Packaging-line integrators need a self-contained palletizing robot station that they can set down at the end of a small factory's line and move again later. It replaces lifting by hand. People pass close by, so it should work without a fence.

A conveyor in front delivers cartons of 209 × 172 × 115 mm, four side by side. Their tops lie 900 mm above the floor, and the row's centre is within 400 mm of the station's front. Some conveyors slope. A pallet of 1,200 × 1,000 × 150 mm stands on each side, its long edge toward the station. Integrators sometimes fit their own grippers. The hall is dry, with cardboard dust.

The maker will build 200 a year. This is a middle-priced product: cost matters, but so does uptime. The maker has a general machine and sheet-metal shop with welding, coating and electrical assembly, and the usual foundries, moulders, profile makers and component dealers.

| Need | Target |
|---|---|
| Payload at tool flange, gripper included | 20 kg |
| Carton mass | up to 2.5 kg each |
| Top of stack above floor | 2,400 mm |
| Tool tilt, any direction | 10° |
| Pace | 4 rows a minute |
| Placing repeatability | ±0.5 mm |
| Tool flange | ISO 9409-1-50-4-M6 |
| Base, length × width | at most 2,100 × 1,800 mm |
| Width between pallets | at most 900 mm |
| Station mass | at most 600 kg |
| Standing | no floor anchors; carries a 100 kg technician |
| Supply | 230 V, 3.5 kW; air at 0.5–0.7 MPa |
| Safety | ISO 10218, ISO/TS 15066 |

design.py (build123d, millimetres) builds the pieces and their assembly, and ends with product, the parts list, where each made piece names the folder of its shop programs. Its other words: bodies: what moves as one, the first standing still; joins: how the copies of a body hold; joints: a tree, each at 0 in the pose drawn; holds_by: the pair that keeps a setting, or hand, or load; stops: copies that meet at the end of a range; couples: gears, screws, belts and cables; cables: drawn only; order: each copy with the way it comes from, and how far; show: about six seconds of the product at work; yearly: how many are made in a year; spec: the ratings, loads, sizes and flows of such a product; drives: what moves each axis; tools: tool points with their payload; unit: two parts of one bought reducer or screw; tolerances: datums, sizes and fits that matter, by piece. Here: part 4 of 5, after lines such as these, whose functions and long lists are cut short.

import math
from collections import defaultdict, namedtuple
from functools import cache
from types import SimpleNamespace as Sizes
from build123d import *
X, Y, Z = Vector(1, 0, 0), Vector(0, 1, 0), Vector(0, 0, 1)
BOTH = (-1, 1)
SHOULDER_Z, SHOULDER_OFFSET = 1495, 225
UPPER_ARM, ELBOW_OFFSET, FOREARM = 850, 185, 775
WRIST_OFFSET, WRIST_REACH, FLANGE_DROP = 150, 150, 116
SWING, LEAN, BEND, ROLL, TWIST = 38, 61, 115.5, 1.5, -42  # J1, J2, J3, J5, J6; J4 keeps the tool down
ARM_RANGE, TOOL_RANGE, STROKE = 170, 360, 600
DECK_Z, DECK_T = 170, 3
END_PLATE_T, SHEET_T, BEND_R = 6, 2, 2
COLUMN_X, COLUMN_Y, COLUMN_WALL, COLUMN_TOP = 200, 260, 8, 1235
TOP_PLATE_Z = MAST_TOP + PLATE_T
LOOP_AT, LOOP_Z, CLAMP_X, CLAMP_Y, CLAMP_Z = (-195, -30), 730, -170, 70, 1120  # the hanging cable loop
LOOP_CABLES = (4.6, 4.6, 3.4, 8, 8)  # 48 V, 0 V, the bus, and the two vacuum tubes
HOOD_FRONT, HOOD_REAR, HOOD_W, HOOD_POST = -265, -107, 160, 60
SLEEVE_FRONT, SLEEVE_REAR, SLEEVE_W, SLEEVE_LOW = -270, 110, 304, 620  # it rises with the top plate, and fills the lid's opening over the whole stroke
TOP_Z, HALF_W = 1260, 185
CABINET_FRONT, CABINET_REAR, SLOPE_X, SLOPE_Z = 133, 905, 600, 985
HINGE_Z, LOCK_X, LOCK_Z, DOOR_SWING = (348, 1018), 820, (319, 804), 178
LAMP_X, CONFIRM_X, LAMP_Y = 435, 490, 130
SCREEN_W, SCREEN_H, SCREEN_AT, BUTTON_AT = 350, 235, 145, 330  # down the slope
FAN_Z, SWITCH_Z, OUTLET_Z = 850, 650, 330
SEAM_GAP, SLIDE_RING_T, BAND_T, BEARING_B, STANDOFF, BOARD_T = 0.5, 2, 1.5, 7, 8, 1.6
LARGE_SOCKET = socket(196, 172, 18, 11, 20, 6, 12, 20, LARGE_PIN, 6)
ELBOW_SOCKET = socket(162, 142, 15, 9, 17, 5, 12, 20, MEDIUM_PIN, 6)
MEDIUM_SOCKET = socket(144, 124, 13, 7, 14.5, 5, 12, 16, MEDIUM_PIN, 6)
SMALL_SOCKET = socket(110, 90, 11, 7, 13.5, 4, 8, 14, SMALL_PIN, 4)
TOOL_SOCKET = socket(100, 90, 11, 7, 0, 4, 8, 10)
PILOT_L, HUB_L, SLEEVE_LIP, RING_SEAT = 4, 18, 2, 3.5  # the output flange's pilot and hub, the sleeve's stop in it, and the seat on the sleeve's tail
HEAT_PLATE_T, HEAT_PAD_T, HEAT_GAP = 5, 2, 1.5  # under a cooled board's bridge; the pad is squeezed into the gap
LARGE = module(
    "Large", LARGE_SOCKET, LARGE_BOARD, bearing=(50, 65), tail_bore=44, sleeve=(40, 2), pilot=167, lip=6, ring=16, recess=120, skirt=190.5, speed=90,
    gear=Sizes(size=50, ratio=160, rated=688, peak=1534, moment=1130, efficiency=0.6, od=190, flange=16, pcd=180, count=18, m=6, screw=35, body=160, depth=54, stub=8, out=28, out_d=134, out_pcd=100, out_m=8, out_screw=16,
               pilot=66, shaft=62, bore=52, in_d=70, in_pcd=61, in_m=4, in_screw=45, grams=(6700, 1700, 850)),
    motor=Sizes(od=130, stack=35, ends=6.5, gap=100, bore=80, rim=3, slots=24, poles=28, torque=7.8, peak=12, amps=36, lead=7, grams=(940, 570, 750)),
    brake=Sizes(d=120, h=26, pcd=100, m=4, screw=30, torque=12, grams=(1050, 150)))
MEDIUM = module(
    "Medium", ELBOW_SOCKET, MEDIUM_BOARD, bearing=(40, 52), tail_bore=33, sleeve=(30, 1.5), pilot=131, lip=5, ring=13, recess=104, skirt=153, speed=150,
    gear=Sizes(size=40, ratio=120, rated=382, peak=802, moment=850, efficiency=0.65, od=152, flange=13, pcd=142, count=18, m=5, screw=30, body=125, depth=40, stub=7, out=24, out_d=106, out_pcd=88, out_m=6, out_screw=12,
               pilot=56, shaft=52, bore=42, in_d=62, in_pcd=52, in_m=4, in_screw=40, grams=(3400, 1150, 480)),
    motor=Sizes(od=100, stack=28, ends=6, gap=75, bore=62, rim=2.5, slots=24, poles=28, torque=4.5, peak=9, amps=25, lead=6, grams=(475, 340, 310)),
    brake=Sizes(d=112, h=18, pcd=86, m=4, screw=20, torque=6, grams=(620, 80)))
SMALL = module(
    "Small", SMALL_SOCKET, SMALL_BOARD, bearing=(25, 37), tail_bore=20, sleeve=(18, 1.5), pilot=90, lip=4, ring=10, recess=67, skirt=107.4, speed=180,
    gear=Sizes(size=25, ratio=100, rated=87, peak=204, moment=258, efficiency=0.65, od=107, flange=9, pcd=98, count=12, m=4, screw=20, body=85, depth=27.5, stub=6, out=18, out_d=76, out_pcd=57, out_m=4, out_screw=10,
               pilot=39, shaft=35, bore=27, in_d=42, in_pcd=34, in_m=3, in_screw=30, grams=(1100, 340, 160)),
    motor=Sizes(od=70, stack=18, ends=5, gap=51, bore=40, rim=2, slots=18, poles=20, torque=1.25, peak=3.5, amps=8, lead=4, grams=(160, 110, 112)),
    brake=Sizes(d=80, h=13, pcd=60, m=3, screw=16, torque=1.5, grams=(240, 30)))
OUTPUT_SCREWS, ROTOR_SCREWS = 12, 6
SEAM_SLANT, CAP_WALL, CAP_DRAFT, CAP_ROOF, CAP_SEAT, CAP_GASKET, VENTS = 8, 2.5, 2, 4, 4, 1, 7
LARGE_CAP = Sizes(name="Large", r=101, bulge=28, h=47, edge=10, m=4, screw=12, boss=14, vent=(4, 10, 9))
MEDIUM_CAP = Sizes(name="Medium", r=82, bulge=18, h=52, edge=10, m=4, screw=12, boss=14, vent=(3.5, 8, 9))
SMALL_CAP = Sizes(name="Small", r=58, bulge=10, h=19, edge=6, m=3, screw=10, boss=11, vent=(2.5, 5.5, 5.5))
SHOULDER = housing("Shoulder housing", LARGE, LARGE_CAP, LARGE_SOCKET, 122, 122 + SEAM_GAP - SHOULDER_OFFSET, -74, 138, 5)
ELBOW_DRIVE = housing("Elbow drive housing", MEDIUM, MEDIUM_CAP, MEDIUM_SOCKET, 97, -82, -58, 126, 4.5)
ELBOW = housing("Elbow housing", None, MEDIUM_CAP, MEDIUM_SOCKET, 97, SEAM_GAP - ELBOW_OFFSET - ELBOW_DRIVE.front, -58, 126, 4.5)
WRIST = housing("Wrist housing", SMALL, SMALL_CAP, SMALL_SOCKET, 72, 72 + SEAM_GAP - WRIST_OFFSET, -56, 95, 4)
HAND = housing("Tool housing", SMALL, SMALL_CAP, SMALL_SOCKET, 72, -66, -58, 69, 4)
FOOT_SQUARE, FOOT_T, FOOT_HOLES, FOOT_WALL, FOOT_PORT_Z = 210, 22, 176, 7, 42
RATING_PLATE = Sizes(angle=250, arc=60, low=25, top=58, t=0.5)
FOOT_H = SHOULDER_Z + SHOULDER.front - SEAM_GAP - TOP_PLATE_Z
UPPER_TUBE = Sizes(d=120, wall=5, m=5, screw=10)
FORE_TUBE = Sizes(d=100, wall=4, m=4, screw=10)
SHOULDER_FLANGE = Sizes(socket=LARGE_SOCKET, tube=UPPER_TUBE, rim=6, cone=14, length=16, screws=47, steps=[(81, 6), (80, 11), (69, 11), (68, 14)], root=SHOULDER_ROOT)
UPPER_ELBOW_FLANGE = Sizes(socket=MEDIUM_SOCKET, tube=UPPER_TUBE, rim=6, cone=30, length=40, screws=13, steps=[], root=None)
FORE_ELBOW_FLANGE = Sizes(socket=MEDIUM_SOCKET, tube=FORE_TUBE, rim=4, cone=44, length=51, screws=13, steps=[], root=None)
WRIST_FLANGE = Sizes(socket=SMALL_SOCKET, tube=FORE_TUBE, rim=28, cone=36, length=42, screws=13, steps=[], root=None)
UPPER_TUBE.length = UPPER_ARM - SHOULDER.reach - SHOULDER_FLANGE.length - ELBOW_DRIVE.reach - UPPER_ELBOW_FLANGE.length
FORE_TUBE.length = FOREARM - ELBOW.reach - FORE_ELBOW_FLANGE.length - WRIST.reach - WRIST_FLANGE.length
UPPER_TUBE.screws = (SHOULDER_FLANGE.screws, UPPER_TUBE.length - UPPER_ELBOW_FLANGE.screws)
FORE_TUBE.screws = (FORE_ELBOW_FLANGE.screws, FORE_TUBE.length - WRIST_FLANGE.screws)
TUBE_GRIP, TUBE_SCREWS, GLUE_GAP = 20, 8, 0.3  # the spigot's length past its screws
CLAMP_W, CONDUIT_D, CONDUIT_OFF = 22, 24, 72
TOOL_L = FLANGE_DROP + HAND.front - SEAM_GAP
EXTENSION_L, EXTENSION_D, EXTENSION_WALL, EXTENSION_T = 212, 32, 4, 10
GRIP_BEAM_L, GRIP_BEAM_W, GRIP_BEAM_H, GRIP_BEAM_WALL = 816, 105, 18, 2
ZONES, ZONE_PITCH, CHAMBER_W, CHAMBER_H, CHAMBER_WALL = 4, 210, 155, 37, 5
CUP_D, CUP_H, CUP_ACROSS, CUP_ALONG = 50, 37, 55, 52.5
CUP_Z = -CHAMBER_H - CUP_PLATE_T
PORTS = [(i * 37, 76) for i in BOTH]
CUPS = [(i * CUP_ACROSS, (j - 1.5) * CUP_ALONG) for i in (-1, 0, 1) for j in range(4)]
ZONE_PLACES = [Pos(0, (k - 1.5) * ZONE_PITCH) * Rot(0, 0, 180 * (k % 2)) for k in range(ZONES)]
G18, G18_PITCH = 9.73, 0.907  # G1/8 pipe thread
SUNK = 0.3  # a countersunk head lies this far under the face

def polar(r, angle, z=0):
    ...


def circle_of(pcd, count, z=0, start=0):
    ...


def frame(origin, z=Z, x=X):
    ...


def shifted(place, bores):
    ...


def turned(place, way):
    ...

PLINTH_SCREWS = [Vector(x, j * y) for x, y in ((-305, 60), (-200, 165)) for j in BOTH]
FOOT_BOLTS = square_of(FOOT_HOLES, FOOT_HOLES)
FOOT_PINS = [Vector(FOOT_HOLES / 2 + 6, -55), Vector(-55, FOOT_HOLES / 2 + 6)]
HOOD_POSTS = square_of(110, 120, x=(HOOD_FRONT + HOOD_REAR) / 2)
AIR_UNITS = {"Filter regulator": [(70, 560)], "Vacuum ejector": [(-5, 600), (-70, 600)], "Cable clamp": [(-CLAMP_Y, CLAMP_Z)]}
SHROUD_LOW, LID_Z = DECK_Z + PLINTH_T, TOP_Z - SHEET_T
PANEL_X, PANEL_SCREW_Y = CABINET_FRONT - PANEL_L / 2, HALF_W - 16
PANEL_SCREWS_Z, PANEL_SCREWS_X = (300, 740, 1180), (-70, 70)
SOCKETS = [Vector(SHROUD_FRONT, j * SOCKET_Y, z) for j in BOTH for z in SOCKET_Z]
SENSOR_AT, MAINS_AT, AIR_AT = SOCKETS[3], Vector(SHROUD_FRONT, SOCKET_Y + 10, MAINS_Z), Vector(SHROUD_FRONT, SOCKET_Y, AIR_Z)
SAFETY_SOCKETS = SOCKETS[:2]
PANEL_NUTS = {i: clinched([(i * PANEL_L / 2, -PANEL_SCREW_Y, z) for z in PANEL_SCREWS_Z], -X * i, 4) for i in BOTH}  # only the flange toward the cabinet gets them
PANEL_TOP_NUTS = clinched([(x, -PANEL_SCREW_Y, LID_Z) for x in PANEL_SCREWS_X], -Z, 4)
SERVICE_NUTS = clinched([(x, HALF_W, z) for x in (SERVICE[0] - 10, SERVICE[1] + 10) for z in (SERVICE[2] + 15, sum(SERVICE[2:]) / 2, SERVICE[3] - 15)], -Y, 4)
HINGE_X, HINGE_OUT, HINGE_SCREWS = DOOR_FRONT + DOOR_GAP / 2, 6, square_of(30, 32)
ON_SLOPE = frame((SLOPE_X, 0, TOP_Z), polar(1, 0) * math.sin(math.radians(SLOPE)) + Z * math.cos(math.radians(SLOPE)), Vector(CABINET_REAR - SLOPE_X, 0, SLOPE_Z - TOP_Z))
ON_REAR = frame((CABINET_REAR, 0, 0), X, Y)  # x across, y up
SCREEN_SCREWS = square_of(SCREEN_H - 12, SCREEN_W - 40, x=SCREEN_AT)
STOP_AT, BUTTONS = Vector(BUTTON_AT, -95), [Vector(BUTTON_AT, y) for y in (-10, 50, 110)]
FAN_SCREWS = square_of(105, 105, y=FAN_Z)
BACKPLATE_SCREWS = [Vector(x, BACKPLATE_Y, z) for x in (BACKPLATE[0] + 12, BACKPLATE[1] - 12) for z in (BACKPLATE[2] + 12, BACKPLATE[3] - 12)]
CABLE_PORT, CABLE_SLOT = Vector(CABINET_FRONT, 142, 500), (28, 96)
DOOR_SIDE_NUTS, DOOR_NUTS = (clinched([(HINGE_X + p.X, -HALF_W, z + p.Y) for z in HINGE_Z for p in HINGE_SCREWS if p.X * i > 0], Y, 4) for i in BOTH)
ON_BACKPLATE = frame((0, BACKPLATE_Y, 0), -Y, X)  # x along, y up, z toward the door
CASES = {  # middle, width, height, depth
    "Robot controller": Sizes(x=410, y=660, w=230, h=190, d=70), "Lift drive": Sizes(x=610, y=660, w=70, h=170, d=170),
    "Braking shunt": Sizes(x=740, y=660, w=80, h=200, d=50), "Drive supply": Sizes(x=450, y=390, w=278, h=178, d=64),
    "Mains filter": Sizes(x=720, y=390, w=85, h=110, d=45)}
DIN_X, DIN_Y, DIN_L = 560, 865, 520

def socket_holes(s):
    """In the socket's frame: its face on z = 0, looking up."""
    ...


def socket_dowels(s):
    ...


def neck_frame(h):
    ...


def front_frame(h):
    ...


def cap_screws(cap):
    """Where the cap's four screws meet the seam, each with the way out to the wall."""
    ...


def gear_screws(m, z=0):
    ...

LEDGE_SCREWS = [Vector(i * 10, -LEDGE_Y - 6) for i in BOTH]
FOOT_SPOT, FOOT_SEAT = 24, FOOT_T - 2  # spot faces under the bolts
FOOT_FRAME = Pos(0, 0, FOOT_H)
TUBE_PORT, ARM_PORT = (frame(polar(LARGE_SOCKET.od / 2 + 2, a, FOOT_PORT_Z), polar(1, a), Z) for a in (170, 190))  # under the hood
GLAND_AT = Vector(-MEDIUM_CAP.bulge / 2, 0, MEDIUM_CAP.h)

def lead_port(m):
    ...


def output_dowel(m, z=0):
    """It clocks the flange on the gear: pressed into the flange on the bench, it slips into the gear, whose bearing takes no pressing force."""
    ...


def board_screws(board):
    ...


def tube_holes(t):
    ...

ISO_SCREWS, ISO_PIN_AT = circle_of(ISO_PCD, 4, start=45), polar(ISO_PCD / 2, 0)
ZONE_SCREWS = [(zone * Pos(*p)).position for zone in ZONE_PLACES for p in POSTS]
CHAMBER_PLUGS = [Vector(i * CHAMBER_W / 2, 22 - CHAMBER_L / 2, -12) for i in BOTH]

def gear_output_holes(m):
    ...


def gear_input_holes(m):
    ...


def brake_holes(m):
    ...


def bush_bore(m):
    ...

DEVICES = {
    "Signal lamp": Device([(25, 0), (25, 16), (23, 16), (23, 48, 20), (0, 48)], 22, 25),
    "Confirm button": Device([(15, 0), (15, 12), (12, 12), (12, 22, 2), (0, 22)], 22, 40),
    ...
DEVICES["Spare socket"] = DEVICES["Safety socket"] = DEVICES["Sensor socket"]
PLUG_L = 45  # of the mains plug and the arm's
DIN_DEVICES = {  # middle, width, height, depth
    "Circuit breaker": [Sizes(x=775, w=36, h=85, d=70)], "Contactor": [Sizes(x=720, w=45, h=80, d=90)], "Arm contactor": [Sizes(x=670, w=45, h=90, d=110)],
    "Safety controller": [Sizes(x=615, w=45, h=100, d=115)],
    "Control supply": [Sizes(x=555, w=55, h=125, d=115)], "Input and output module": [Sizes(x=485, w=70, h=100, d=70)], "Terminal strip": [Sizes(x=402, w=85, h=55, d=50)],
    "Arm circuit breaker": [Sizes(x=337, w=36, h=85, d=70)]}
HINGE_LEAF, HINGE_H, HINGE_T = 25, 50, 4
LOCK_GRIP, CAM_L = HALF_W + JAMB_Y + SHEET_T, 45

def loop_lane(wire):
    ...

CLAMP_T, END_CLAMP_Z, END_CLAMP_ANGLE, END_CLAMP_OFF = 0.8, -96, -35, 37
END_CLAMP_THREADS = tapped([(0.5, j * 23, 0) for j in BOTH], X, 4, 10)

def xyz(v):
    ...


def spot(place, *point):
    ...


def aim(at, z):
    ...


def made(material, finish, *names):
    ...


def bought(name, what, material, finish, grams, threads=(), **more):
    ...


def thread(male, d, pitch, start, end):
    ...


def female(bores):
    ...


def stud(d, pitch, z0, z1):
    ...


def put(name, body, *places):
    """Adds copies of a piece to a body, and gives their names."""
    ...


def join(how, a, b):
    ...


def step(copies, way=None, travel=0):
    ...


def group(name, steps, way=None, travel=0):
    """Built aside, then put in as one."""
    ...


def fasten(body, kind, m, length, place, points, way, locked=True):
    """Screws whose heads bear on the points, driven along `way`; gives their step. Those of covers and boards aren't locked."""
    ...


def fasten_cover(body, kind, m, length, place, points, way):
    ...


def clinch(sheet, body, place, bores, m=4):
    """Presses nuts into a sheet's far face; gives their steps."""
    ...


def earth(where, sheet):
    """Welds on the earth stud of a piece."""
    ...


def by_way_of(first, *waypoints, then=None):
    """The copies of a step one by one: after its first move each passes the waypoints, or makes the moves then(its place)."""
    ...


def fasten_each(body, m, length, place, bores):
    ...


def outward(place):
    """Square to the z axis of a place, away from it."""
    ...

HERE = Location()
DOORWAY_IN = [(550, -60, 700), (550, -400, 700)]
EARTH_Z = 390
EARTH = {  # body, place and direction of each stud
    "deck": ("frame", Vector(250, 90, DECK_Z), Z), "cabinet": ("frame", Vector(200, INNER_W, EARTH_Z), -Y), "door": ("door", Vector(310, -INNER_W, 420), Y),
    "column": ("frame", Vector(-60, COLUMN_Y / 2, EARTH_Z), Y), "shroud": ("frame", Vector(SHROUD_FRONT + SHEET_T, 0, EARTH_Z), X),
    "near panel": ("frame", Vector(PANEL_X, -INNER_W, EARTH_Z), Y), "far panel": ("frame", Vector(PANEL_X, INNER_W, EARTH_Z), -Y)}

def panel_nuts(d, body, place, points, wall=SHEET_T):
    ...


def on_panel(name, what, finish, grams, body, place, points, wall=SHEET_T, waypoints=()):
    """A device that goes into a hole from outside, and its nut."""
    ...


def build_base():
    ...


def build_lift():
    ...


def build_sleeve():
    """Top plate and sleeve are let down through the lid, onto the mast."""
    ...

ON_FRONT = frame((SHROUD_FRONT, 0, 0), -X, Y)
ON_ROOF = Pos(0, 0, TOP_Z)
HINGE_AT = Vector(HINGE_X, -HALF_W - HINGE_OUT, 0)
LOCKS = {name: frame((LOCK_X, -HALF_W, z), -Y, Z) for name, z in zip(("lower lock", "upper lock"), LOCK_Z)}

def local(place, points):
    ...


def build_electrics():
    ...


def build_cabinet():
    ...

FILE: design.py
def build_shroud():
    bought("Mains plug", "circular power plug with cord grip, 4 poles, 230 V 25 A", "brass", "nickel", 60, [thread(False, 22, 1, Z * 0, Z * -6)])
    bought("Sensor plug", "circular screw-on plug 16, 4 poles", "zinc", "nickel", 14, [thread(False, 16, 1, Z * 0, Z * -6)])
    shroud = put("Front shroud", "frame", HERE)
    plinth, lid = join("weld", put("Plinth", "frame", Pos(0, 0, DECK_Z)), shroud), join("weld", put("Lid", "frame", Pos(0, 0, LID_Z)), shroud)
    fitted = [step(shroud), *clinch(shroud, "frame", HERE, SERVICE_NUTS), earth("shroud", shroud), step(plinth, -Z, 10), step(lid, Z, 10),
              *on_panel("Sensor socket", "circular panel socket 16, 4 poles", "nickel", 12, "frame", ON_FRONT, local(ON_FRONT, [SENSOR_AT])),
              *on_panel("Spare socket", "circular panel socket 16, 4 poles, spare", "nickel", 12, "frame", ON_FRONT, local(ON_FRONT, [p for p in SOCKETS if p not in [SENSOR_AT, *SAFETY_SOCKETS]])),
              *on_panel("Safety socket", "circular panel socket 16, 4 poles, coded, for a scanner or an outside stop button", "nickel", 12, "frame", ON_FRONT, local(ON_FRONT, SAFETY_SOCKETS)),
              *on_panel("Mains inlet", "circular power inlet, 4 poles, 230 V 25 A", "nickel", 45, "frame", ON_FRONT, local(ON_FRONT, [MAINS_AT])),
              *on_panel("Air inlet", "bulkhead push-in union, tube 10", "nickel", 35, "frame", ON_FRONT, local(ON_FRONT, [AIR_AT]))]
    plugs = put("Mains plug", "frame", aim(MAINS_AT - X * 14, -X)) + put("Sensor plug", "frame", aim(SENSOR_AT - X * 10, -X))
    steps = [*group("shroud", fitted, Z, TOP_Z), step(plugs, -X, 10)]
    for j in BOTH:
        screws = fasten("frame", "Socket screw", 6, 20, HERE, [p + Z * SHROUD_LOW for p in PLINTH_SCREWS if p.Y * j > 0], -Z)
        steps += by_way_of(screws, (-280, j * 145, 280), (-50, j * 145, 280), (-50, j * 300, 280))
    for j, name in zip(BOTH, ("near panel", "far panel")):
        place = Pos(PANEL_X, 0, 0) * Rot(0, 0, 90 + 90 * j)
        panel = put("Side panel", "frame", place)
        steps += group(name, [step(panel), *clinch(panel, "frame", place, PANEL_NUTS[-j] + PANEL_TOP_NUTS), earth(name, panel)], Y * j, 40)
    return [*steps, *by_way_of(fasten_cover("frame", "Button screw", 4, 8, HERE, [(CABINET_FRONT + SHEET_T, j * PANEL_SCREW_Y, z) for j in BOTH for z in PANEL_SCREWS_Z], -X), *DOORWAY_IN),
            fasten_cover("frame", "Button screw", 4, 8, HERE, [(PANEL_X + x, j * PANEL_SCREW_Y, TOP_Z) for j in BOTH for x in PANEL_SCREWS_X], -Z),
            step(put("Service cover", "frame", frame((0, HALF_W + SHEET_T, 0), -Y)), Y, 10), fasten_cover("frame", "Button screw", 4, 8, HERE, [b.at + Y * SHEET_T for b in SERVICE_NUTS], -Y),
            step(join("glue", put("Lid lip", "frame", ON_ROOF), lid), Z, 30)]


def build_controls():
    return [
        *group("electrics", build_electrics(), -Y, 400), fasten("frame", "Socket screw", 6, 12, HERE, BACKPLATE_SCREWS, Y),
        step(put("Touch screen", "frame", ON_SLOPE * Pos(SCREEN_AT, 0)), turned(ON_SLOPE, Z), 45), fasten_cover("frame", "Button screw", 4, 12, ON_SLOPE, [p + Z * 6 for p in SCREEN_SCREWS], -Z),
        *by_way_of(step(put("Fan", "frame", ON_REAR * Pos(0, FAN_Z, -SHEET_T - 25)), -X, 100), then=lambda at: [-Y]),
        fasten_cover("frame", "Button screw", 4, 35, ON_REAR, FAN_SCREWS, -Z),
        *by_way_of(step(put("Fan nut", "frame", *(aim(spot(ON_REAR, p - Z * (SHEET_T + 25)), -X) for p in FAN_SCREWS)), -X, 20), *DOORWAY_IN),
        step(join("glue", put("Air filter", "frame", *(ON_REAR * Pos(0, z) for z in (FAN_Z, OUTLET_Z))), ["Cabinet hood-1"]), X, 15),
        *on_panel("Main switch", "main switch, two-pole, 230 V 25 A", "#c0281e plastic", 140, "frame", ON_REAR, [(0, SWITCH_Z)], waypoints=DOORWAY_IN),
        *on_panel("Emergency stop button", "emergency stop button, two contacts", "#c0281e plastic", 70, "frame", ON_SLOPE, [STOP_AT], waypoints=DOORWAY_IN),
        *on_panel("Push button", "industrial push button 22, 24 V", "#2f8f46 plastic", 35, "frame", ON_SLOPE, BUTTONS, waypoints=DOORWAY_IN),
        *on_panel("Signal lamp", "dome signal lamp 50, LED 24 V 2 W", "#35d06a plastic", 70, "frame", ON_ROOF, [(LAMP_X, j * LAMP_Y) for j in BOTH], waypoints=DOORWAY_IN),
        *on_panel("Confirm button", "industrial push button 22, raised, 24 V", "#e3c21a plastic", 35, "frame", ON_ROOF, [(CONFIRM_X, j * LAMP_Y) for j in BOTH], waypoints=DOORWAY_IN)]


def build_door():
    hinge_set, lock_set = f"surface hinge {HINGE_H} x {2 * HINGE_LEAF}", f"cam lock 19 x {LOCK_GRIP}, cam {CAM_L}"
    bought("Hinge frame leaf", hinge_set, "zinc die-cast", "chrome", 45)
    bought("Hinge door leaf", hinge_set, "zinc die-cast", "chrome", 35)
    bought("Lock barrel", lock_set, "zinc die-cast", "chrome", 25, stud(19, 1, 0, 0.2 - LOCK_GRIP))
    bought("Lock plug", lock_set, "zinc die-cast", "chrome", 20)
    bought("Lock cam", lock_set, "steel", "zinc steel", 12)
    hinges = [Pos(HINGE_AT + Z * z) for z in HINGE_Z]
    door = put("Door", "door", HERE)
    steps = [step(door), *clinch(door, "door", HERE, DOOR_NUTS), earth("door", door)]
    for name, place in LOCKS.items():
        steps += [step(put("Lock barrel", "door", place) + put("Lock plug", name, place), -Y, 30), panel_nuts(19, "door", place, [(0, 0)]), step(put("Lock cam", name, place), Y, 10)]
    for hinge in hinges:
        steps.append(step(put("Hinge door leaf", "door", hinge) + put("Hinge frame leaf", "frame", hinge), -Y, 10))
    screws = [fasten(body, "Button screw", 4, 10, HERE, [spot(hinge, p.X, HINGE_OUT - HINGE_T, p.Y) for hinge in hinges for p in HINGE_SCREWS if p.X * i > 0], Y) for body, i in (("door", 1), ("frame", -1))]
    return [*group("door", [*steps, screws[0]], -Y, 40), screws[1]]


# ---------------------------------------------------------------- building the arm
def leaning(angle, toward):
    return Z * math.cos(math.radians(angle)) + toward * math.sin(math.radians(angle))


AHEAD = polar(1, 180 + SWING)
SIDE = Z.cross(AHEAD)
UPPER, FORE = leaning(LEAN, AHEAD), leaning(LEAN + BEND, AHEAD)
AT_J1 = frame((0, 0, SHOULDER_Z), Z, SIDE)
AT_J2 = frame(AT_J1.position + SIDE * SHOULDER_OFFSET, SIDE, UPPER)
AT_J3 = frame(AT_J2.position + UPPER * UPPER_ARM, SIDE, -UPPER)
AT_ELBOW = frame(AT_J3.position - SIDE * ELBOW_OFFSET, -SIDE, FORE)
AT_J4 = frame(AT_ELBOW.position + FORE * FOREARM, -SIDE, -FORE)
AT_J5 = frame(AT_J4.position + SIDE * WRIST_OFFSET, -AHEAD, -SIDE)
AT_J6 = frame(AT_J5.position + AHEAD * WRIST_REACH, leaning(ROLL, -SIDE), -AHEAD)
AT_FOOT = Pos(0, 0, TOP_PLATE_Z)
AT_TOOL = AT_J6 * Pos(0, 0, -FLANGE_DROP) * Rot(0, 0, TWIST)


def joint(name, h, at, socket, parent, child, housed, home, turn=ARM_RANGE):
    """housed: the body that carries the housing; the output is screwed to the other body's socket. home: the pose from upright."""
    j = Sizes(name=name, h=h, m=h.module, at=at, socket=socket, parent=parent, child=child, housed=housed, driven=child if housed == parent else parent, rotor=f"{name} rotor")
    j.range, j.module, j.output, j.axis = [-turn - home, turn - home], at * Pos(0, 0, h.seat), socket * Pos(0, 0, SEAM_GAP + h.module.seat), turned(at, Z)
    return j

JOINTS = J1, J2, J3, J4, J5, J6 = (
    joint("J1", SHOULDER, AT_J1, AT_FOOT * FOOT_FRAME, "mast", "shoulder", "shoulder", SWING),
    joint("J2", SHOULDER, AT_J2, AT_J1 * neck_frame(SHOULDER), "shoulder", "upper arm", "upper arm", LEAN),
    joint("J3", ELBOW_DRIVE, AT_J3, AT_ELBOW * front_frame(ELBOW), "upper arm", "forearm", "upper arm", BEND),
    joint("J4", WRIST, AT_J4, AT_J5 * neck_frame(WRIST), "forearm", "wrist", "forearm", LEAN + BEND - 180),
    joint("J5", WRIST, AT_J5, AT_J6 * neck_frame(HAND), "wrist", "hand", "wrist", -ROLL),
    joint("J6", HAND, AT_J6, AT_TOOL * Pos(0, 0, TOOL_L), "hand", "tool", "hand", TWIST, TOOL_RANGE))


def list_module(m):
    n, g, t, b = m.name, m.gear, m.motor, m.brake
    made("aluminium 6061-T6", "aluminium", f"{n} motor casing", f"{n} cable sleeve")
    made("alloy steel 42CrMo4", "blackened steel", f"{n} rotor shaft")
    made("aluminium 7075-T6", "aluminium", f"{n} output flange")
    made("acetal (POM)", "#e9e9e6 plastic", f"{n} slide ring")
    what = f"strain wave reducer, hollow unit {g.size}, high torque, {g.ratio} to 1, {g.rated} N m, bore {g.bore}, output bearing for {g.moment} N m"
    for part, grams, threads in zip(("housing", "output", "input"), g.grams, ([], gear_output_holes(m), gear_input_holes(m))):
        bought(f"{n} reducer {part}", what, "alloy steel", "grey steel" if part == "housing" else "bright steel", grams, female(threads))
    what = f"frameless torque motor {t.od} x {t.stack}, bore {t.bore}, {t.torque} N m, {m.rpm} rpm, 48 V {t.amps} A"
    for part, material, finish, grams in zip(("stator", "windings", "rotor"), ("laminated silicon steel", "copper, potted", "steel ring with neodymium magnets"), ("steel", "copper", "nickel"), t.grams):
        bought(f"{n} motor {part}", what, material, finish, grams)
    for part in ("inner", "outer"):
        bought(f"{n} bearing {part} ring", f"thin section bearing {m.bearing[0]} x {m.bearing[1]} x {BEARING_B}, radial", "bearing steel", "ground steel", m.bearing[0] // 2)
    bought(f"{n} wave spring", f"wave spring washer for bearing {m.bearing[1]}", "spring steel", "blackened steel", m.bearing[1] / 50, flexible=True)
    what = f"spring-applied brake {b.torque} N m, 24 V, hollow, {b.d} x {b.h}"
    bought(f"{n} brake", what, "mild steel S235", "zinc steel", b.grams[0], female(brake_holes(m)))
    bought(f"{n} brake disc", what, "steel with linings", "black linings", b.grams[1])
    bought(f"{n} rotor encoder ring", f"magnetic encoder ring {m.bearing[0] + 14}, absolute 17 bit", "steel", "black magnetic rim on steel", m.bearing[0])
    bought(f"{n} output encoder ring", f"magnetic encoder ring {m.bearing[0] + 14}, absolute 20 bit", "steel", "black magnetic rim on steel", m.bearing[0])
    what = f"magnetic encoder reader {m.board.d} for two rings, with battery-free turn counter and support ring {m.sleeve[0]}, 5 V 0.5 W"
    bought(f"{n} encoder reader", what, "glass-epoxy board", "#1b3f8f plastic", m.board.d // 4)
    bought(f"{n} support ring", what, "acetal (POM)", "#d9c98a plastic", m.sleeve[0] / 50)
    bought(f"{n} cable bush", f"push-in grommet with a barbed lip, hole {m.board.bore}, sheet {BOARD_T}, bore {bush_bore(m):g}", "rubber", "black rubber", round((m.board.bore ** 2 - bush_bore(m) ** 2) / 250, 1))


def dowels(pin, body, *places):
    """Each goes in wet with a retaining compound of medium strength, which fills what play the fit leaves and keeps it from walking; its puller still draws it."""
    name = f"Pull dowel {pin.d}x{pin.length}"
    bought(name, f"hardened dowel pin with inner thread {pin.d} m6 x {pin.length}, DIN 7979, with retaining compound", "steel", "ground steel", round(pin.d ** 2 * pin.length / 185, 1))
    return put(name, body, *places)


def build_joint(j):
    """The module on the bench, then in its housing."""
    m, n, at, up, fixed = j.m, j.m.name, j.module, j.axis, j.housed
    g, far = m.gear, m.driver + m.seat + 20
    shaft = put(f"{n} rotor shaft", j.rotor, at)
    j.magnets = join("glue", put(f"{n} motor rotor", j.rotor, at), shaft)
    casing = put(f"{n} motor casing", fixed, at)
    j.stator = join("glue", put(f"{n} motor stator", fixed, at), casing)
    j.wave, case, output = put(f"{n} reducer input", j.rotor, at), put(f"{n} reducer housing", fixed, at), put(f"{n} reducer output", j.driven, j.output)
    j.spline = case if fixed == j.child else output
    inner = join("press", put(f"{n} bearing inner ring", j.rotor, at), shaft)
    module = [
        step(case + output + j.wave),
        *group(f"{j.name} rotor and shaft", [step(shaft), step(j.magnets, up, far)], up, 20),
        fasten(j.rotor, "Socket screw", g.in_m, g.in_screw, at, circle_of(g.in_pcd, ROTOR_SCREWS, m.barrel), -Z),
        step(inner + put(f"{n} bearing outer ring", fixed, at), up, far), step(put(f"{n} wave spring", fixed, at), up, far),
        *group(f"{j.name} stator and casing", [step(casing), step(j.stator + put(f"{n} motor windings", fixed, at), -up, far)], up, far),
        step(put(f"{n} brake", fixed, at) + put(f"{n} brake disc", j.rotor, at), up, 50),
        fasten(fixed, "Socket screw", m.brake.m, m.brake.screw, at, circle_of(m.brake.pcd, 4, m.back + m.brake.h - m.brake.m), -Z),
        step(join("glue", put(f"{n} rotor encoder ring", j.rotor, at), shaft), up, 10)]
    j.flange = put(f"{n} output flange", j.driven, j.output * Pos(0, 0, -g.out))
    sleeve = join("glue", put(f"{n} cable sleeve", j.driven, j.output * Pos(0, 0, m.sleeve_z)), j.flange)
    dowel = join("press", dowels(m.socket.pin, j.driven, aim(spot(j.output, output_dowel(m, m.socket.pin.length - m.web - g.out)), -up)), j.flange)
    posts = lambda z: step(put("Board standoff", fixed, *(at * Pos(p + Z * (z - STANDOFF)) for p in board_screws(m.board))), up, 10)
    j.housing, on_posts, cooling = put(j.h.name, fixed, j.at), at * Pos(0, 0, m.driver), []
    board = put(f"{m.board.name} drive board", fixed, on_posts)
    if j.h.ledge:
        ledge = j.at * Pos(0, 0, j.h.ledge)
        plate = put("Heat plate", fixed, ledge)
        cooling = [step(plate, up, 60), fasten(fixed, "Socket screw", 4, 12, ledge, [p + Z * HEAT_PLATE_T for p in LEDGE_SCREWS], -Z),
                   step(join("glue", put("Heat pad", fixed, ledge * Pos(0, 0, HEAT_PLATE_T)), plate), up, 60)]
    return [
        step(j.housing), *group(f"{j.name} module", module, -up, far),
        fasten(fixed, "Socket screw", g.m, g.screw, at, gear_screws(m, -g.flange), Z),
        step(put(f"{n} slide ring", fixed, at * Pos(0, 0, -m.seat)), -up, 15),
        *group(f"{j.name} output", [step(j.flange), step(dowel, up, 25), step(sleeve, up, HUB_L + 10)], -up, m.sleeve_l + 10),
        fasten(j.driven, "Socket screw", g.out_m, g.out_screw, j.output, circle_of(g.out_pcd, OUTPUT_SCREWS, -g.out - m.web), Z),
        posts(m.reader), step(put(f"{n} encoder reader", fixed, at) + put(f"{n} support ring", fixed, at), up, 60),
        step(join("glue", put(f"{n} output encoder ring", j.driven, j.output), sleeve), up, 60), posts(m.driver), *cooling,
        step(board, up, 50), fasten_cover(fixed, "Socket screw", 3, 6, on_posts, [p + Z * BOARD_T for p in board_screws(m.board)], -Z),
        step(join("snap", put(f"{n} cable bush", fixed, on_posts), board), up, 10)]


def close_socket(s, band, body, place, pieces=()):
    """The radial screws, the dowels through both pieces, and the band that covers them."""
    steps = fasten_each(body, s.m, s.length, place, socket_holes(s))
    for b in shifted(place, socket_dowels(s)):
        steps.append(step(join("press", dowels(s.pin, body, aim(b.at + b.way * (s.pin.length + SUNK), -b.way)), pieces), -b.way, s.pin.length + 2))
    low = lambda one: one["from"][2] < -0.6 and body == "shoulder"  # these come in sideways over the shroud
    steps = [move for one in steps for move in (by_way_of(one, then=lambda at: [AHEAD * math.copysign(1, AHEAD.dot(at))]) if low(one) else [one])]
    # The band is a closed ring: it waits stretched on the neck, and is slid over the screws
    return [*steps, {"put": put(f"{band} seam band", body, place * Pos(0, 0, -s.band)), "in_place": "opened"}] if band else steps


def build_tube(name, clamp, t, body, ends):
    """ends: for each flange its name, its sizes and the frame of the neck that takes it."""
    place = ends[0][2] * Pos(0, 0, ends[0][1].length)
    tube = put(name, body, place)
    flanges = [step(join("glue", put(flange, body, neck), tube), turned(neck, -Z), f.screws + TUBE_GRIP + 5) for flange, f, neck in ends]
    return [step(tube), *flanges, *fasten_each(body, t.m, t.screw, place, tube_holes(t)),
            {"put": join("clamp", put(clamp, body, *(place * Pos(0, 0, z) for z in t.screws)), tube), "in_place": "opened"}]


def close_cap(name, h, body, at, more=()):
    seam, cap, up = at * Pos(0, 0, h.seam), h.cap, turned(at, Z)
    gasket = step(put(f"{cap.name} cap gasket", body, seam), up, 30)
    first = step(put(name, body, seam), up, 30)
    screws = {**fasten_cover(body, "Socket screw", cap.m, cap.screw, seam, [p + Z * CAP_SEAT for p, _ in cap_screws(cap)], -Z), "travel": cap.h + 30}
    if at is AT_J5:  # it faces the shroud
        return [move for one in (gasket, first, screws) for move in by_way_of(one, then=lambda _: [SIDE])]
    return [gasket, *(group(name, [step(first["put"]), *more], up, 30) if more else [first]), screws]


def build_arm():
    bought("Board standoff", "brass spacer M3 x 8, male and female", "brass", "brass", 1.8, [*stud(3, 0.5, -0.75, -6), thread(False, 3, 0.5, Z * STANDOFF, Z * 1)])
    bought("Hood standoff", f"steel spacer M4 x {HOOD_POST}, male and female", "steel", "zinc steel", 19, [*stud(4, 0.7, -0.75, -6), thread(False, 4, 0.7, Z * HOOD_POST, Z * (HOOD_POST - 10))])
    bought("Upper arm band clamp", f"bolt band clamp {UPPER_TUBE.d} x {CLAMP_W}", "stainless steel 304", "stainless steel", 110, flexible=True)
    bought("Forearm band clamp", f"bolt band clamp {FORE_TUBE.d} x {CLAMP_W} with conduit holder", "stainless steel 304", "stainless steel", 150, flexible=True)
    bought("Heat pad", f"self-adhesive thermal gap pad {HEAT_PAD_T} thick, insulating, 3 W/mK", "silicone", "#7f9cc0 rubber", 5)
    bought("Rating plate", "self-adhesive aluminium rating plate", "aluminium", "aluminium", 6, flexible=True)
    for cap in (LARGE_CAP, MEDIUM_CAP, SMALL_CAP):
        bought(f"{cap.name} cap gasket", f"soft silicone gasket {CAP_GASKET} thick, die-cut to the cap's seam", "silicone", "#dcdcda rubber", round(cap.r / 35, 1))
    arm_set = "circular connector 23, 2 poles of 48 V 50 A and 4 signal poles"
    bought("Arm socket", f"{arm_set}, socket M24 x 1.5", "brass", "nickel", 50, stud(24, 1.5, 0, -DEVICES["Arm socket"].length) + stud(23, 1, 4, 14))
    bought("Arm plug", f"{arm_set}, plug with cord grip", "brass", "nickel", 65, [thread(False, 23, 1, Z * 0, Z * -6)])
    for m in (LARGE, MEDIUM, SMALL):
        list_module(m)
    necks = {name: at * neck_frame(h) for name, at, h in (("J2", AT_J2, SHOULDER), ("J3", AT_J3, ELBOW_DRIVE), ("elbow", AT_ELBOW, ELBOW), ("J4", AT_J4, WRIST))}
    upper = build_tube("Upper arm tube", "Upper arm band clamp", UPPER_TUBE, "upper arm", [("Shoulder flange", SHOULDER_FLANGE, necks["J2"]), ("Upper elbow flange", UPPER_ELBOW_FLANGE, necks["J3"])])
    fore = build_tube("Forearm tube", "Forearm band clamp", FORE_TUBE, "forearm", [("Lower elbow flange", FORE_ELBOW_FLANGE, necks["elbow"]), ("Wrist flange", WRIST_FLANGE, necks["J4"])])
    unit = lambda j, way: group(f"{j.name} joint", build_joint(j), way, 30)
    steps = [
        step(join("press", put("Foot dowel", "mast", *(AT_FOOT * Pos(p - Z * 15) for p in FOOT_PINS)), ["Top plate-1"]), Z, 20),
        step(put("Foot", "mast", AT_FOOT), Z, 20), fasten("mast", "Socket screw", 12, 40, AT_FOOT, [p + Z * FOOT_SEAT for p in FOOT_BOLTS], -Z),
        step(put("Arm socket", "mast", AT_FOOT * ARM_PORT), turned(ARM_PORT, Z), 20), step(put("Arm plug", "mast", AT_FOOT * ARM_PORT * Pos(0, 0, 14)), turned(ARM_PORT, Z), 10),
        step(join("glue", put("Rating plate", "mast", AT_FOOT * Rot(0, 0, RATING_PLATE.angle)), ["Foot-1"]), Z, FOOT_H),
        *unit(J1, Z), *close_socket(LARGE_SOCKET, "Large", "mast", J1.socket, ["Foot-1", *J1.flange]),
        *unit(J2, SIDE), *close_socket(LARGE_SOCKET, "Large", "shoulder", J2.socket, J1.housing + J2.flange),
        *group("upper arm tube", upper, UPPER, 30), *close_socket(LARGE_SOCKET, "Large", "upper arm", necks["J2"], [*J2.housing, "Shoulder flange-1"]),
        *unit(J3, UPPER), *close_socket(MEDIUM_SOCKET, "Medium", "upper arm", necks["J3"], [*J3.housing, "Upper elbow flange-1"]),
        step(put(ELBOW.name, "forearm", AT_ELBOW), -SIDE, 30), *close_socket(ELBOW_SOCKET, "Elbow", "forearm", J3.socket, ["Elbow housing-1", *J3.flange]),
        *group("forearm tube", fore, FORE, 30), *close_socket(MEDIUM_SOCKET, "Medium", "forearm", necks["elbow"], ["Elbow housing-1", "Lower elbow flange-1"]),
        *unit(J4, FORE), *close_socket(SMALL_SOCKET, "Small", "forearm", necks["J4"], [*J4.housing, "Wrist flange-1"]),
        *unit(J5, SIDE), *close_socket(SMALL_SOCKET, "Small", "wrist", J4.socket, J5.housing + J4.flange),
        *unit(J6, AHEAD), *close_socket(SMALL_SOCKET, "Small", "hand", J5.socket, J6.housing + J5.flange),
        step(put("Tool flange", "tool", J6.socket), -J6.axis, 20), *close_socket(TOOL_SOCKET, None, "tool", J6.socket)]
    for j in JOINTS:
        steps += close_cap(f"{j.h.cap.name} cap", j.h, j.housed, j.at)
    gland = on_panel("Conduit gland", f"conduit gland M25 for conduit {CONDUIT_D}", "black plastic", 25, "forearm", AT_ELBOW * Pos(0, 0, ELBOW.seam), [GLAND_AT], CAP_WALL)
    steps += close_cap("Elbow cap", ELBOW, "forearm", AT_ELBOW, gland)
    return [*steps, step(put("Hood standoff", "mast", *(AT_FOOT * Pos(p) for p in HOOD_POSTS)), Z, 10), {"put": put("Cable hood", "mast", AT_FOOT), "path": [[0, 0, 3], [-20, 0, 0], [0, 0, 70]]},
            fasten("mast", "Button screw", 4, 8, AT_FOOT, [p + Z * (HOOD_POST + SHEET_T) for p in HOOD_POSTS], -Z)]


# ---------------------------------------------------------------- building the gripper
AT_BEAM = AT_TOOL * Pos(0, 0, -EXTENSION_L)
AT_CHAMBERS = [AT_BEAM * Pos(0, 0, -GRIP_BEAM_H) * zone for zone in ZONE_PLACES]
AT_BRANCHES = {j: AT_TOOL * Pos(0, j * ZONE_PITCH, -150) for j in BOTH}
AT_CONDUIT_END = AT_TOOL * Rot(0, 0, END_CLAMP_ANGLE) * Pos(0, 0, END_CLAMP_Z)


def build_gripper():
    bought("Suction cup", f"vacuum bellows cup {CUP_D} with self-closing flow valve, G1/8 with seal", "silicone", "#1173d4 rubber", 26, stud(G18, G18_PITCH, 0, 8))
    bought("Push-in fitting", "push-in fitting G1/8 with seal and inner hexagon, tube 8", "brass", "nickel", 14, stud(G18, G18_PITCH, 0, -6))
    bought("Chamber plug", "screw plug M5 with seal", "brass", "nickel", 3, stud(5, 0.8, 0, -CHAMBER_WALL))
    bought("Branch fitting", "push-in distributor, tube 8 to four tubes 8", "plastic", "#e9e9e6 plastic", 22)
    clamp_set = f"split tube clamp {EXTENSION_D} with end holder for conduit {CONDUIT_D}"
    bought("Conduit end clamp", clamp_set, "polyamide", "black plastic", 32, female(END_CLAMP_THREADS))
    bought("Conduit clamp cap", clamp_set, "polyamide", "black plastic", 6)
    bought("Carton", "carton 209 x 172 x 115", "card", "#f1f1ee paint", 2000, prop=True)
    clear_of_tube = lambda at: [*outward(AT_TOOL)(at), SIDE * SIDE.dot(at - AT_TOOL.position)]
    up = J6.axis
    flanges = put("Extension flange", "tool", AT_TOOL * Rot(180, 0, 0), AT_BEAM)
    tube = join("weld", put("Extension tube", "tool", AT_BEAM * Pos(0, 0, EXTENSION_T)), flanges)
    beam = put("Gripper beam", "tool", AT_BEAM)
    head = [step(beam), *(step(join("glue", put("Beam end", "tool", AT_BEAM * frame((0, j * GRIP_BEAM_L / 2, 0), Y * j, -X * j)), beam), turned(AT_BEAM, Y * j), 10) for j in BOTH)]
    for at in AT_CHAMBERS:  # flange sealant closes the rim and the posts' feet; the screws carry the load
        chamber, fittings = put("Vacuum chamber", "tool", at), put("Push-in fitting", "tool", *(at * Pos(*p) for p in PORTS))
        head += [*group(chamber[0].lower(), [step(chamber), step(fittings, up, 10)], -up, 35), step(join("glue", put("Cup plate", "tool", at * Pos(0, 0, CUP_Z)), chamber), -up, 10)]
    plugs = [step(put("Chamber plug", "tool", aim(spot(at, p), turned(at, X * p.X))), turned(at, X * math.copysign(1, p.X)), 10) for at in AT_CHAMBERS for p in CHAMBER_PLUGS]
    head += [fasten("tool", "Socket screw", 6, 65, AT_BEAM, ZONE_SCREWS, -Z), *plugs,
            step(put("Suction cup", "tool", *(at * Pos(*p, CUP_Z) for at in AT_CHAMBERS for p in CUPS)), -up, 12)]
    return [
        step(join("press", put("Tool dowel", "tool", AT_TOOL * Pos(ISO_PIN_AT - Z * 9)), ["Tool flange-1"]), -up, 10),
        *group("extension", [step(tube), step(flanges[:1], up, 20), step(flanges[1:], -up, 20)], -up, 15),
        *by_way_of(fasten("tool", "Socket screw", 6, 20, AT_TOOL, [p - Z * EXTENSION_T for p in ISO_SCREWS], Z), then=clear_of_tube),
        *group("suction head", head, -up, 15), *by_way_of(fasten("tool", "Socket screw", 6, 25, AT_BEAM, [p + Z * EXTENSION_T for p in ISO_SCREWS], -Z), then=clear_of_tube),
        *(step(join("clamp", put(name, "tool", AT_CONDUIT_END), tube), turned(AT_CONDUIT_END, X * i), 30) for name, i in (("Conduit end clamp", 1), ("Conduit clamp cap", -1))),
        fasten("tool", "Socket screw", 4, 16, AT_CONDUIT_END, [b.at - X * 7 for b in END_CLAMP_THREADS], X),
        step(put("Branch fitting", "tool", *AT_BRANCHES.values()), up, 10),  # each stands on its four tubes
        step(put("Carton", "tool", *(at * Pos(0, 0, CUP_Z - CUP_H) for at in AT_CHAMBERS)), -up, 10)]


# Each weldment is coated before anything is screwed to it, and the cables are threaded as each joint is closed
ORDER = [*build_base(), *build_lift(), *build_cabinet(), *build_shroud(), *build_sleeve(), *build_controls(), *build_door(), *build_arm(), *build_gripper()]


# ---------------------------------------------------------------- cables and tubes
CABLES = []
BEND_RADIUS = 3.6  # in diameters
PORT_HEIGHT = BOARD_T + 4.5
TUBES_OVER = 38  # the vacuum tubes cross a board at this height
CONTACTS = 5  # behind a socket's mouth


def on(body, place, *points):
    return [(body, spot(place, Vector(p))) for p in points]


def fixed(*points):
    return on("frame", HERE, *points)


def cable(d, finish, corners, more=()):
    """Runs straight from corner to corner, with an arc at each; `more` hangs free after the last."""
    ways = [(b[1] - a[1]) for a, b in zip(corners, corners[1:])]
    through = [(*corners[0], ways[0])]
    for k, (body, corner) in enumerate(corners[1:-1]):
        a, b = ways[k], ways[k + 1]
        leg = min(BEND_RADIUS * d * math.tan(math.radians(a.get_angle(b)) / 2), a.length * (0.49 if k else 0.98), b.length * (0.49 if k < len(ways) - 2 else 0.98))
        if leg > 0.2:
            through += [(body, corner - a.normalized() * leg, a), (body, corner + b.normalized() * leg, b)]
    through += [(*corners[-1], ways[-1]), *more]
    CABLES.append({"d": d, "finish": finish, "through": [[body, xyz(p), xyz(way.normalized())] for body, p, way in through]})


def hanging(before, points, after):
    """Points of a free loop, each heading from its neighbour to its neighbour."""
    row = [before, *points, after]
    return [(body, p, (c[1] - p).normalized() + (p - a[1]).normalized()) for a, (body, p), c in zip(row, row[1:], row[2:])]


def board_port(board, name):
    """Where a plug's wires end, in the board's frame."""
    p = board.ports[name]
    return polar(p.r - p.way * CONTACTS, p.angle, PORT_HEIGHT)


def lane(j, wire):
    """A wire's place in the joint's sleeve: 48 V, 0 V, the bus, and the two vacuum tubes."""
    r = j.m.sleeve[0] / 2 - j.m.sleeve[1]
    return Vector(*[(0.26, 0.45), (-0.26, 0.45), (0, -0.56), (0.55, 0), (-0.55, 0)][wire]) * r


def side_way(j):
    """The radius at which wires pass between board and wall."""
    return min(j.h.r - j.h.wall - 4.5, j.m.board.d / 2 + 18)


def down_the_axis(j, wire, beyond):
    """From the board through the sleeve, to `beyond` the socket's face."""
    m, at = j.m, lane(j, wire)
    if wire > 2:
        start = [at + Z * (m.driver + TUBES_OVER)]
    else:
        port = board_port(m.board, "axis bus" if wire == 2 else "axis power") + Vector(at.X, 0, m.driver)
        start = [port, at + Z * port.Z]
    return [*on(j.housed, j.module, *start), *on(j.driven, j.module, at - Z * (m.seat + SEAM_GAP + beyond))]


def to_the_neck(j, wire):
    """From the board over its rim; the next corner lies in the neck."""
    m, r = j.m, side_way(j)
    if wire > 2:
        return on(j.housed, j.module, (r - 2, 17 * (7 - 2 * wire), m.driver + TUBES_OVER))
    name = "neck bus" if wire == 2 else "neck power"
    shift = Vector(0, lane(j, wire).X, m.driver)
    return on(j.housed, j.module, board_port(m.board, name) + shift, polar(r, m.board.ports[name].angle, PORT_HEIGHT) + shift)


def in_neck(body, at, x, wire, i=1):
    return on(body, at, (x, i * [3, -3, 10, 17, -17][wire], 0))


def in_foot_port(wire, out):
    """On the axis of the foot's socket, or of the tubes' port."""
    across, up = PORT_LANES[wire]
    return on("mast", AT_FOOT * (ARM_PORT if wire < 3 else TUBE_PORT), (up, -across, out))


def run_arm():
    colours = ("red rubber", "black rubber", "#6a3d9a rubber", "clear", "clear")
    for wire, colour in enumerate(colours):
        size = lambda d: d if wire < 2 else LOOP_CABLES[wire]
        hops = [
            (LOOP_CABLES[0], run_to_foot(wire)),
            (LOOP_CABLES[0], in_foot_port(wire, -DEVICES["Arm socket"].length) + down_the_axis(J1, wire, FOOT_H - FOOT_PORT_Z - PORT_LANES[wire][1])[::-1]),
            (LOOP_CABLES[0], to_the_neck(J1, wire) + down_the_axis(J2, wire, SHOULDER.reach - side_way(J1))[::-1]),
            (LOOP_CABLES[0], to_the_neck(J2, wire) + in_neck("upper arm", AT_J2, side_way(J2), wire) + in_neck("upper arm", AT_J3, side_way(J3), wire) + to_the_neck(J3, wire)[::-1])]
        if wire > 2:
            gland = on("forearm", AT_ELBOW, *(GLAND_AT + Vector(0, 4.1 * (7 - 2 * wire), ELBOW.seam + z) for z in (-50, 12)))
            # They run on inside the conduit, where they aren't drawn
            cable(LOOP_CABLES[wire], colour, [corner for _, hop in hops for corner in hop] + down_the_axis(J3, wire, 40) + gland)
            continue
        hops += [
            (3, down_the_axis(J3, wire, -ELBOW.front) + in_neck("forearm", AT_J4, side_way(J4), wire) + to_the_neck(J4, wire)[::-1]),
            (3, down_the_axis(J4, wire, WRIST.reach - side_way(J5)) + to_the_neck(J5, wire)[::-1]),
            (3, down_the_axis(J5, wire, HAND.reach - side_way(J6)) + to_the_neck(J6, wire)[::-1])]
        for d, hop in hops:
            cable(size(d), colour, hop)
    for j in JOINTS:
        m = j.m
        for name, d, colour, r, z in (("motor", m.motor.lead, "#d9731a rubber", m.motor.od / 2 - m.motor.rim, lead_port(m).Z),
                                      ("brake", 2, "blue rubber", m.brake.d / 2, m.back + m.brake.h - 4), ("encoder", 1.8, "grey rubber", m.board.d / 2, m.reader + BOARD_T / 2)):
            angle, port = m.board.ports[name].angle, board_port(m.board, name) + Z * m.driver
            out = max(m.board.d, m.motor.od + 8) / 2 + BEND_RADIUS * d
            cable(d, colour, on(j.housed, j.module, polar(r, angle, z), polar(out, angle, z), polar(out, angle, port.Z), port))


PORT_LANES = [(-3, -3), (3, -3), (0, 3), (0, 4.2), (0, -4.2)]  # in the foot's two ports: across, up
CHANNELS = (520, 782, 960)  # heights at which the cabinet's wires run between and above the rows
RISER_X = 250
USED = defaultdict(int)


def next_of(what):
    USED[what] += 1
    return USED[what] - 1


def terminal(name, top, depth):
    """The next free terminal on a device's upper or lower face, and the corner in the channel before it."""
    c = CASES.get(name) or DIN_DEVICES[name][0]
    x, y = c.x - c.w / 2 + 7 + 7 * (next_of((name, top)) % int(c.w / 7 - 1)), getattr(c, "y", DIN_Y)
    channel = min((z for z in CHANNELS if (z > y) == top), key=lambda z: abs(z - y))
    return on("frame", ON_BACKPLATE, (x, y + c.h / 2 * (1 if top else -1), depth), (x, channel, depth))


def next_depth():
    return 14 + 4 * (next_of("depth") % 5)


def wire_up(d, finish, a, b):
    """Between two devices on the backplate."""
    depth = next_depth()
    a, b = terminal(*a, depth), terminal(*b, depth)
    ends = [a[1][1], b[1][1]]
    cable(d, finish, a + (fixed(*((RISER_X, p.Y, p.Z) for p in ends)) if abs(ends[0].Z - ends[1].Z) > 1 else []) + b[::-1])


def to_front(name=None, top=False):
    """From a device through the bulkhead and past the column; gives the corners, and the last of them."""
    k = next_of("port")
    y, z = CABLE_PORT.Y + 6.5 * (k % 3 - 1), CABLE_PORT.Z + 9 * (k // 3 - 3)
    start = terminal(name, top, next_depth()) if name else []
    riser = fixed((RISER_X - 30, start[1][1].Y, start[1][1].Z), (RISER_X - 30, y, z)) if name else fixed((RISER_X + 10, y, z))
    return start + riser, y, z


def run_to_foot(wire):
    """Over the clamp on the column, through the hanging loop and the hood, to the foot's port."""
    y = CLAMP_Y + (wire - 2) * 8.5
    if wire > 2:
        x, ejector_y = -COLUMN_X / 2 - 18, -AIR_UNITS["Vacuum ejector"][wire - 3][0]
        start = fixed((x, ejector_y, AIR_UNITS["Vacuum ejector"][0][1] + 55), (x + 2, ejector_y, CLAMP_Z - 200), (x + 6, y + 26, CLAMP_Z - 80), (x + 6, y + 26, CLAMP_Z + 90))
    else:
        start, port_y, port_z = to_front("Safety controller" if wire == 2 else "Arm contactor")
        x = -COLUMN_X / 2 - 26 - 7 * wire
        start += fixed((x, port_y, port_z), (x, COLUMN_Y / 2 - 10, SLEEVE_LOW), (x, COLUMN_Y / 2 - 10, CLAMP_Z + 90))
    hole, port = Vector(*LOOP_AT) + loop_lane(wire), in_foot_port(wire, 14 + PLUG_L if wire < 3 else 25)
    return [*start, *fixed((CLAMP_X, y, CLAMP_Z + 90)), *on("mast", HERE, (CLAMP_X, y, LOOP_Z), hole + Z * LOOP_Z, hole + Z * port[0][1].Z), *port]


def behind(place, point, length):
    """A corner behind a panel device, and the device's end."""
    return on("frame", place, Vector(point) - Z * (length + 30), Vector(point) - Z * length)


def ring_lug(where, out):
    """From a ring lug on an earth stud to the first corner of its wire."""
    body, at, way = EARTH[where]
    return on(body, HERE, at + way * 10 + out.normalized() * 7, at + way * 10 + out)


def run_earth():
    """A star on the deck's stud, and a second one on the column's."""
    wire, low, inlet = lambda corners: cable(4, "#9fbf2a rubber", corners), DECK_Z + 10, MAINS_AT + X * DEVICES["Mains inlet"].length - Z * 7
    star, column = EARTH["deck"][1], EARTH["column"][1] + Y * 10
    for angle, reach in ((180, 45), (160, 75)):
        _, y, z = to_front()
        foot = star + polar(reach, angle)
        beyond = fixed((-280, y, z), (-280, MAINS_AT.Y, inlet.Z), inlet) if angle == 180 else [*fixed((column.X, y, z)), *ring_lug("column", Z * 60)[::-1]]
        wire([*ring_lug("deck", polar(reach, angle)), *fixed((foot.X, foot.Y, z - 60), (foot.X, y, z)), *beyond])
    for angle, name in ((0, "Mains filter"), (-25, "Drive supply"), (-50, "Lift drive"), (-75, "Terminal strip")):
        start, foot = terminal(name, name in ("Mains filter", "Drive supply"), next_depth()), star + polar(40, angle)
        wire([*ring_lug("deck", polar(40, angle)), *fixed((foot.X, foot.Y, low + 60), (RISER_X - 10, start[1][1].Y, low + 160), (RISER_X - 10, start[1][1].Y, start[1][1].Z)), *start[::-1]])
    wire([*ring_lug("deck", polar(70, 135)), *fixed((200, 140, EARTH_Z - 110)), *ring_lug("cabinet", -Z * 50)[::-1]])
    wire([*ring_lug("deck", -Y * 190), *fixed((star.X, -100, 420), (290, -110, 520)), *ring_lug("door", Z * 100)[::-1]])  # with slack for the door's swing
    wire([*ring_lug("column", X * 30), *ring_lug("far panel", -X * 20)[::-1]])
    wire([*ring_lug("column", -X * 253), *ring_lug("shroud", Y * 60)[::-1]])
    wire([*ring_lug("column", Vector(-75, 0, -40)), *fixed((-135, -150, EARTH_Z - 40)), *ring_lug("near panel", -X * 60)[::-1]])
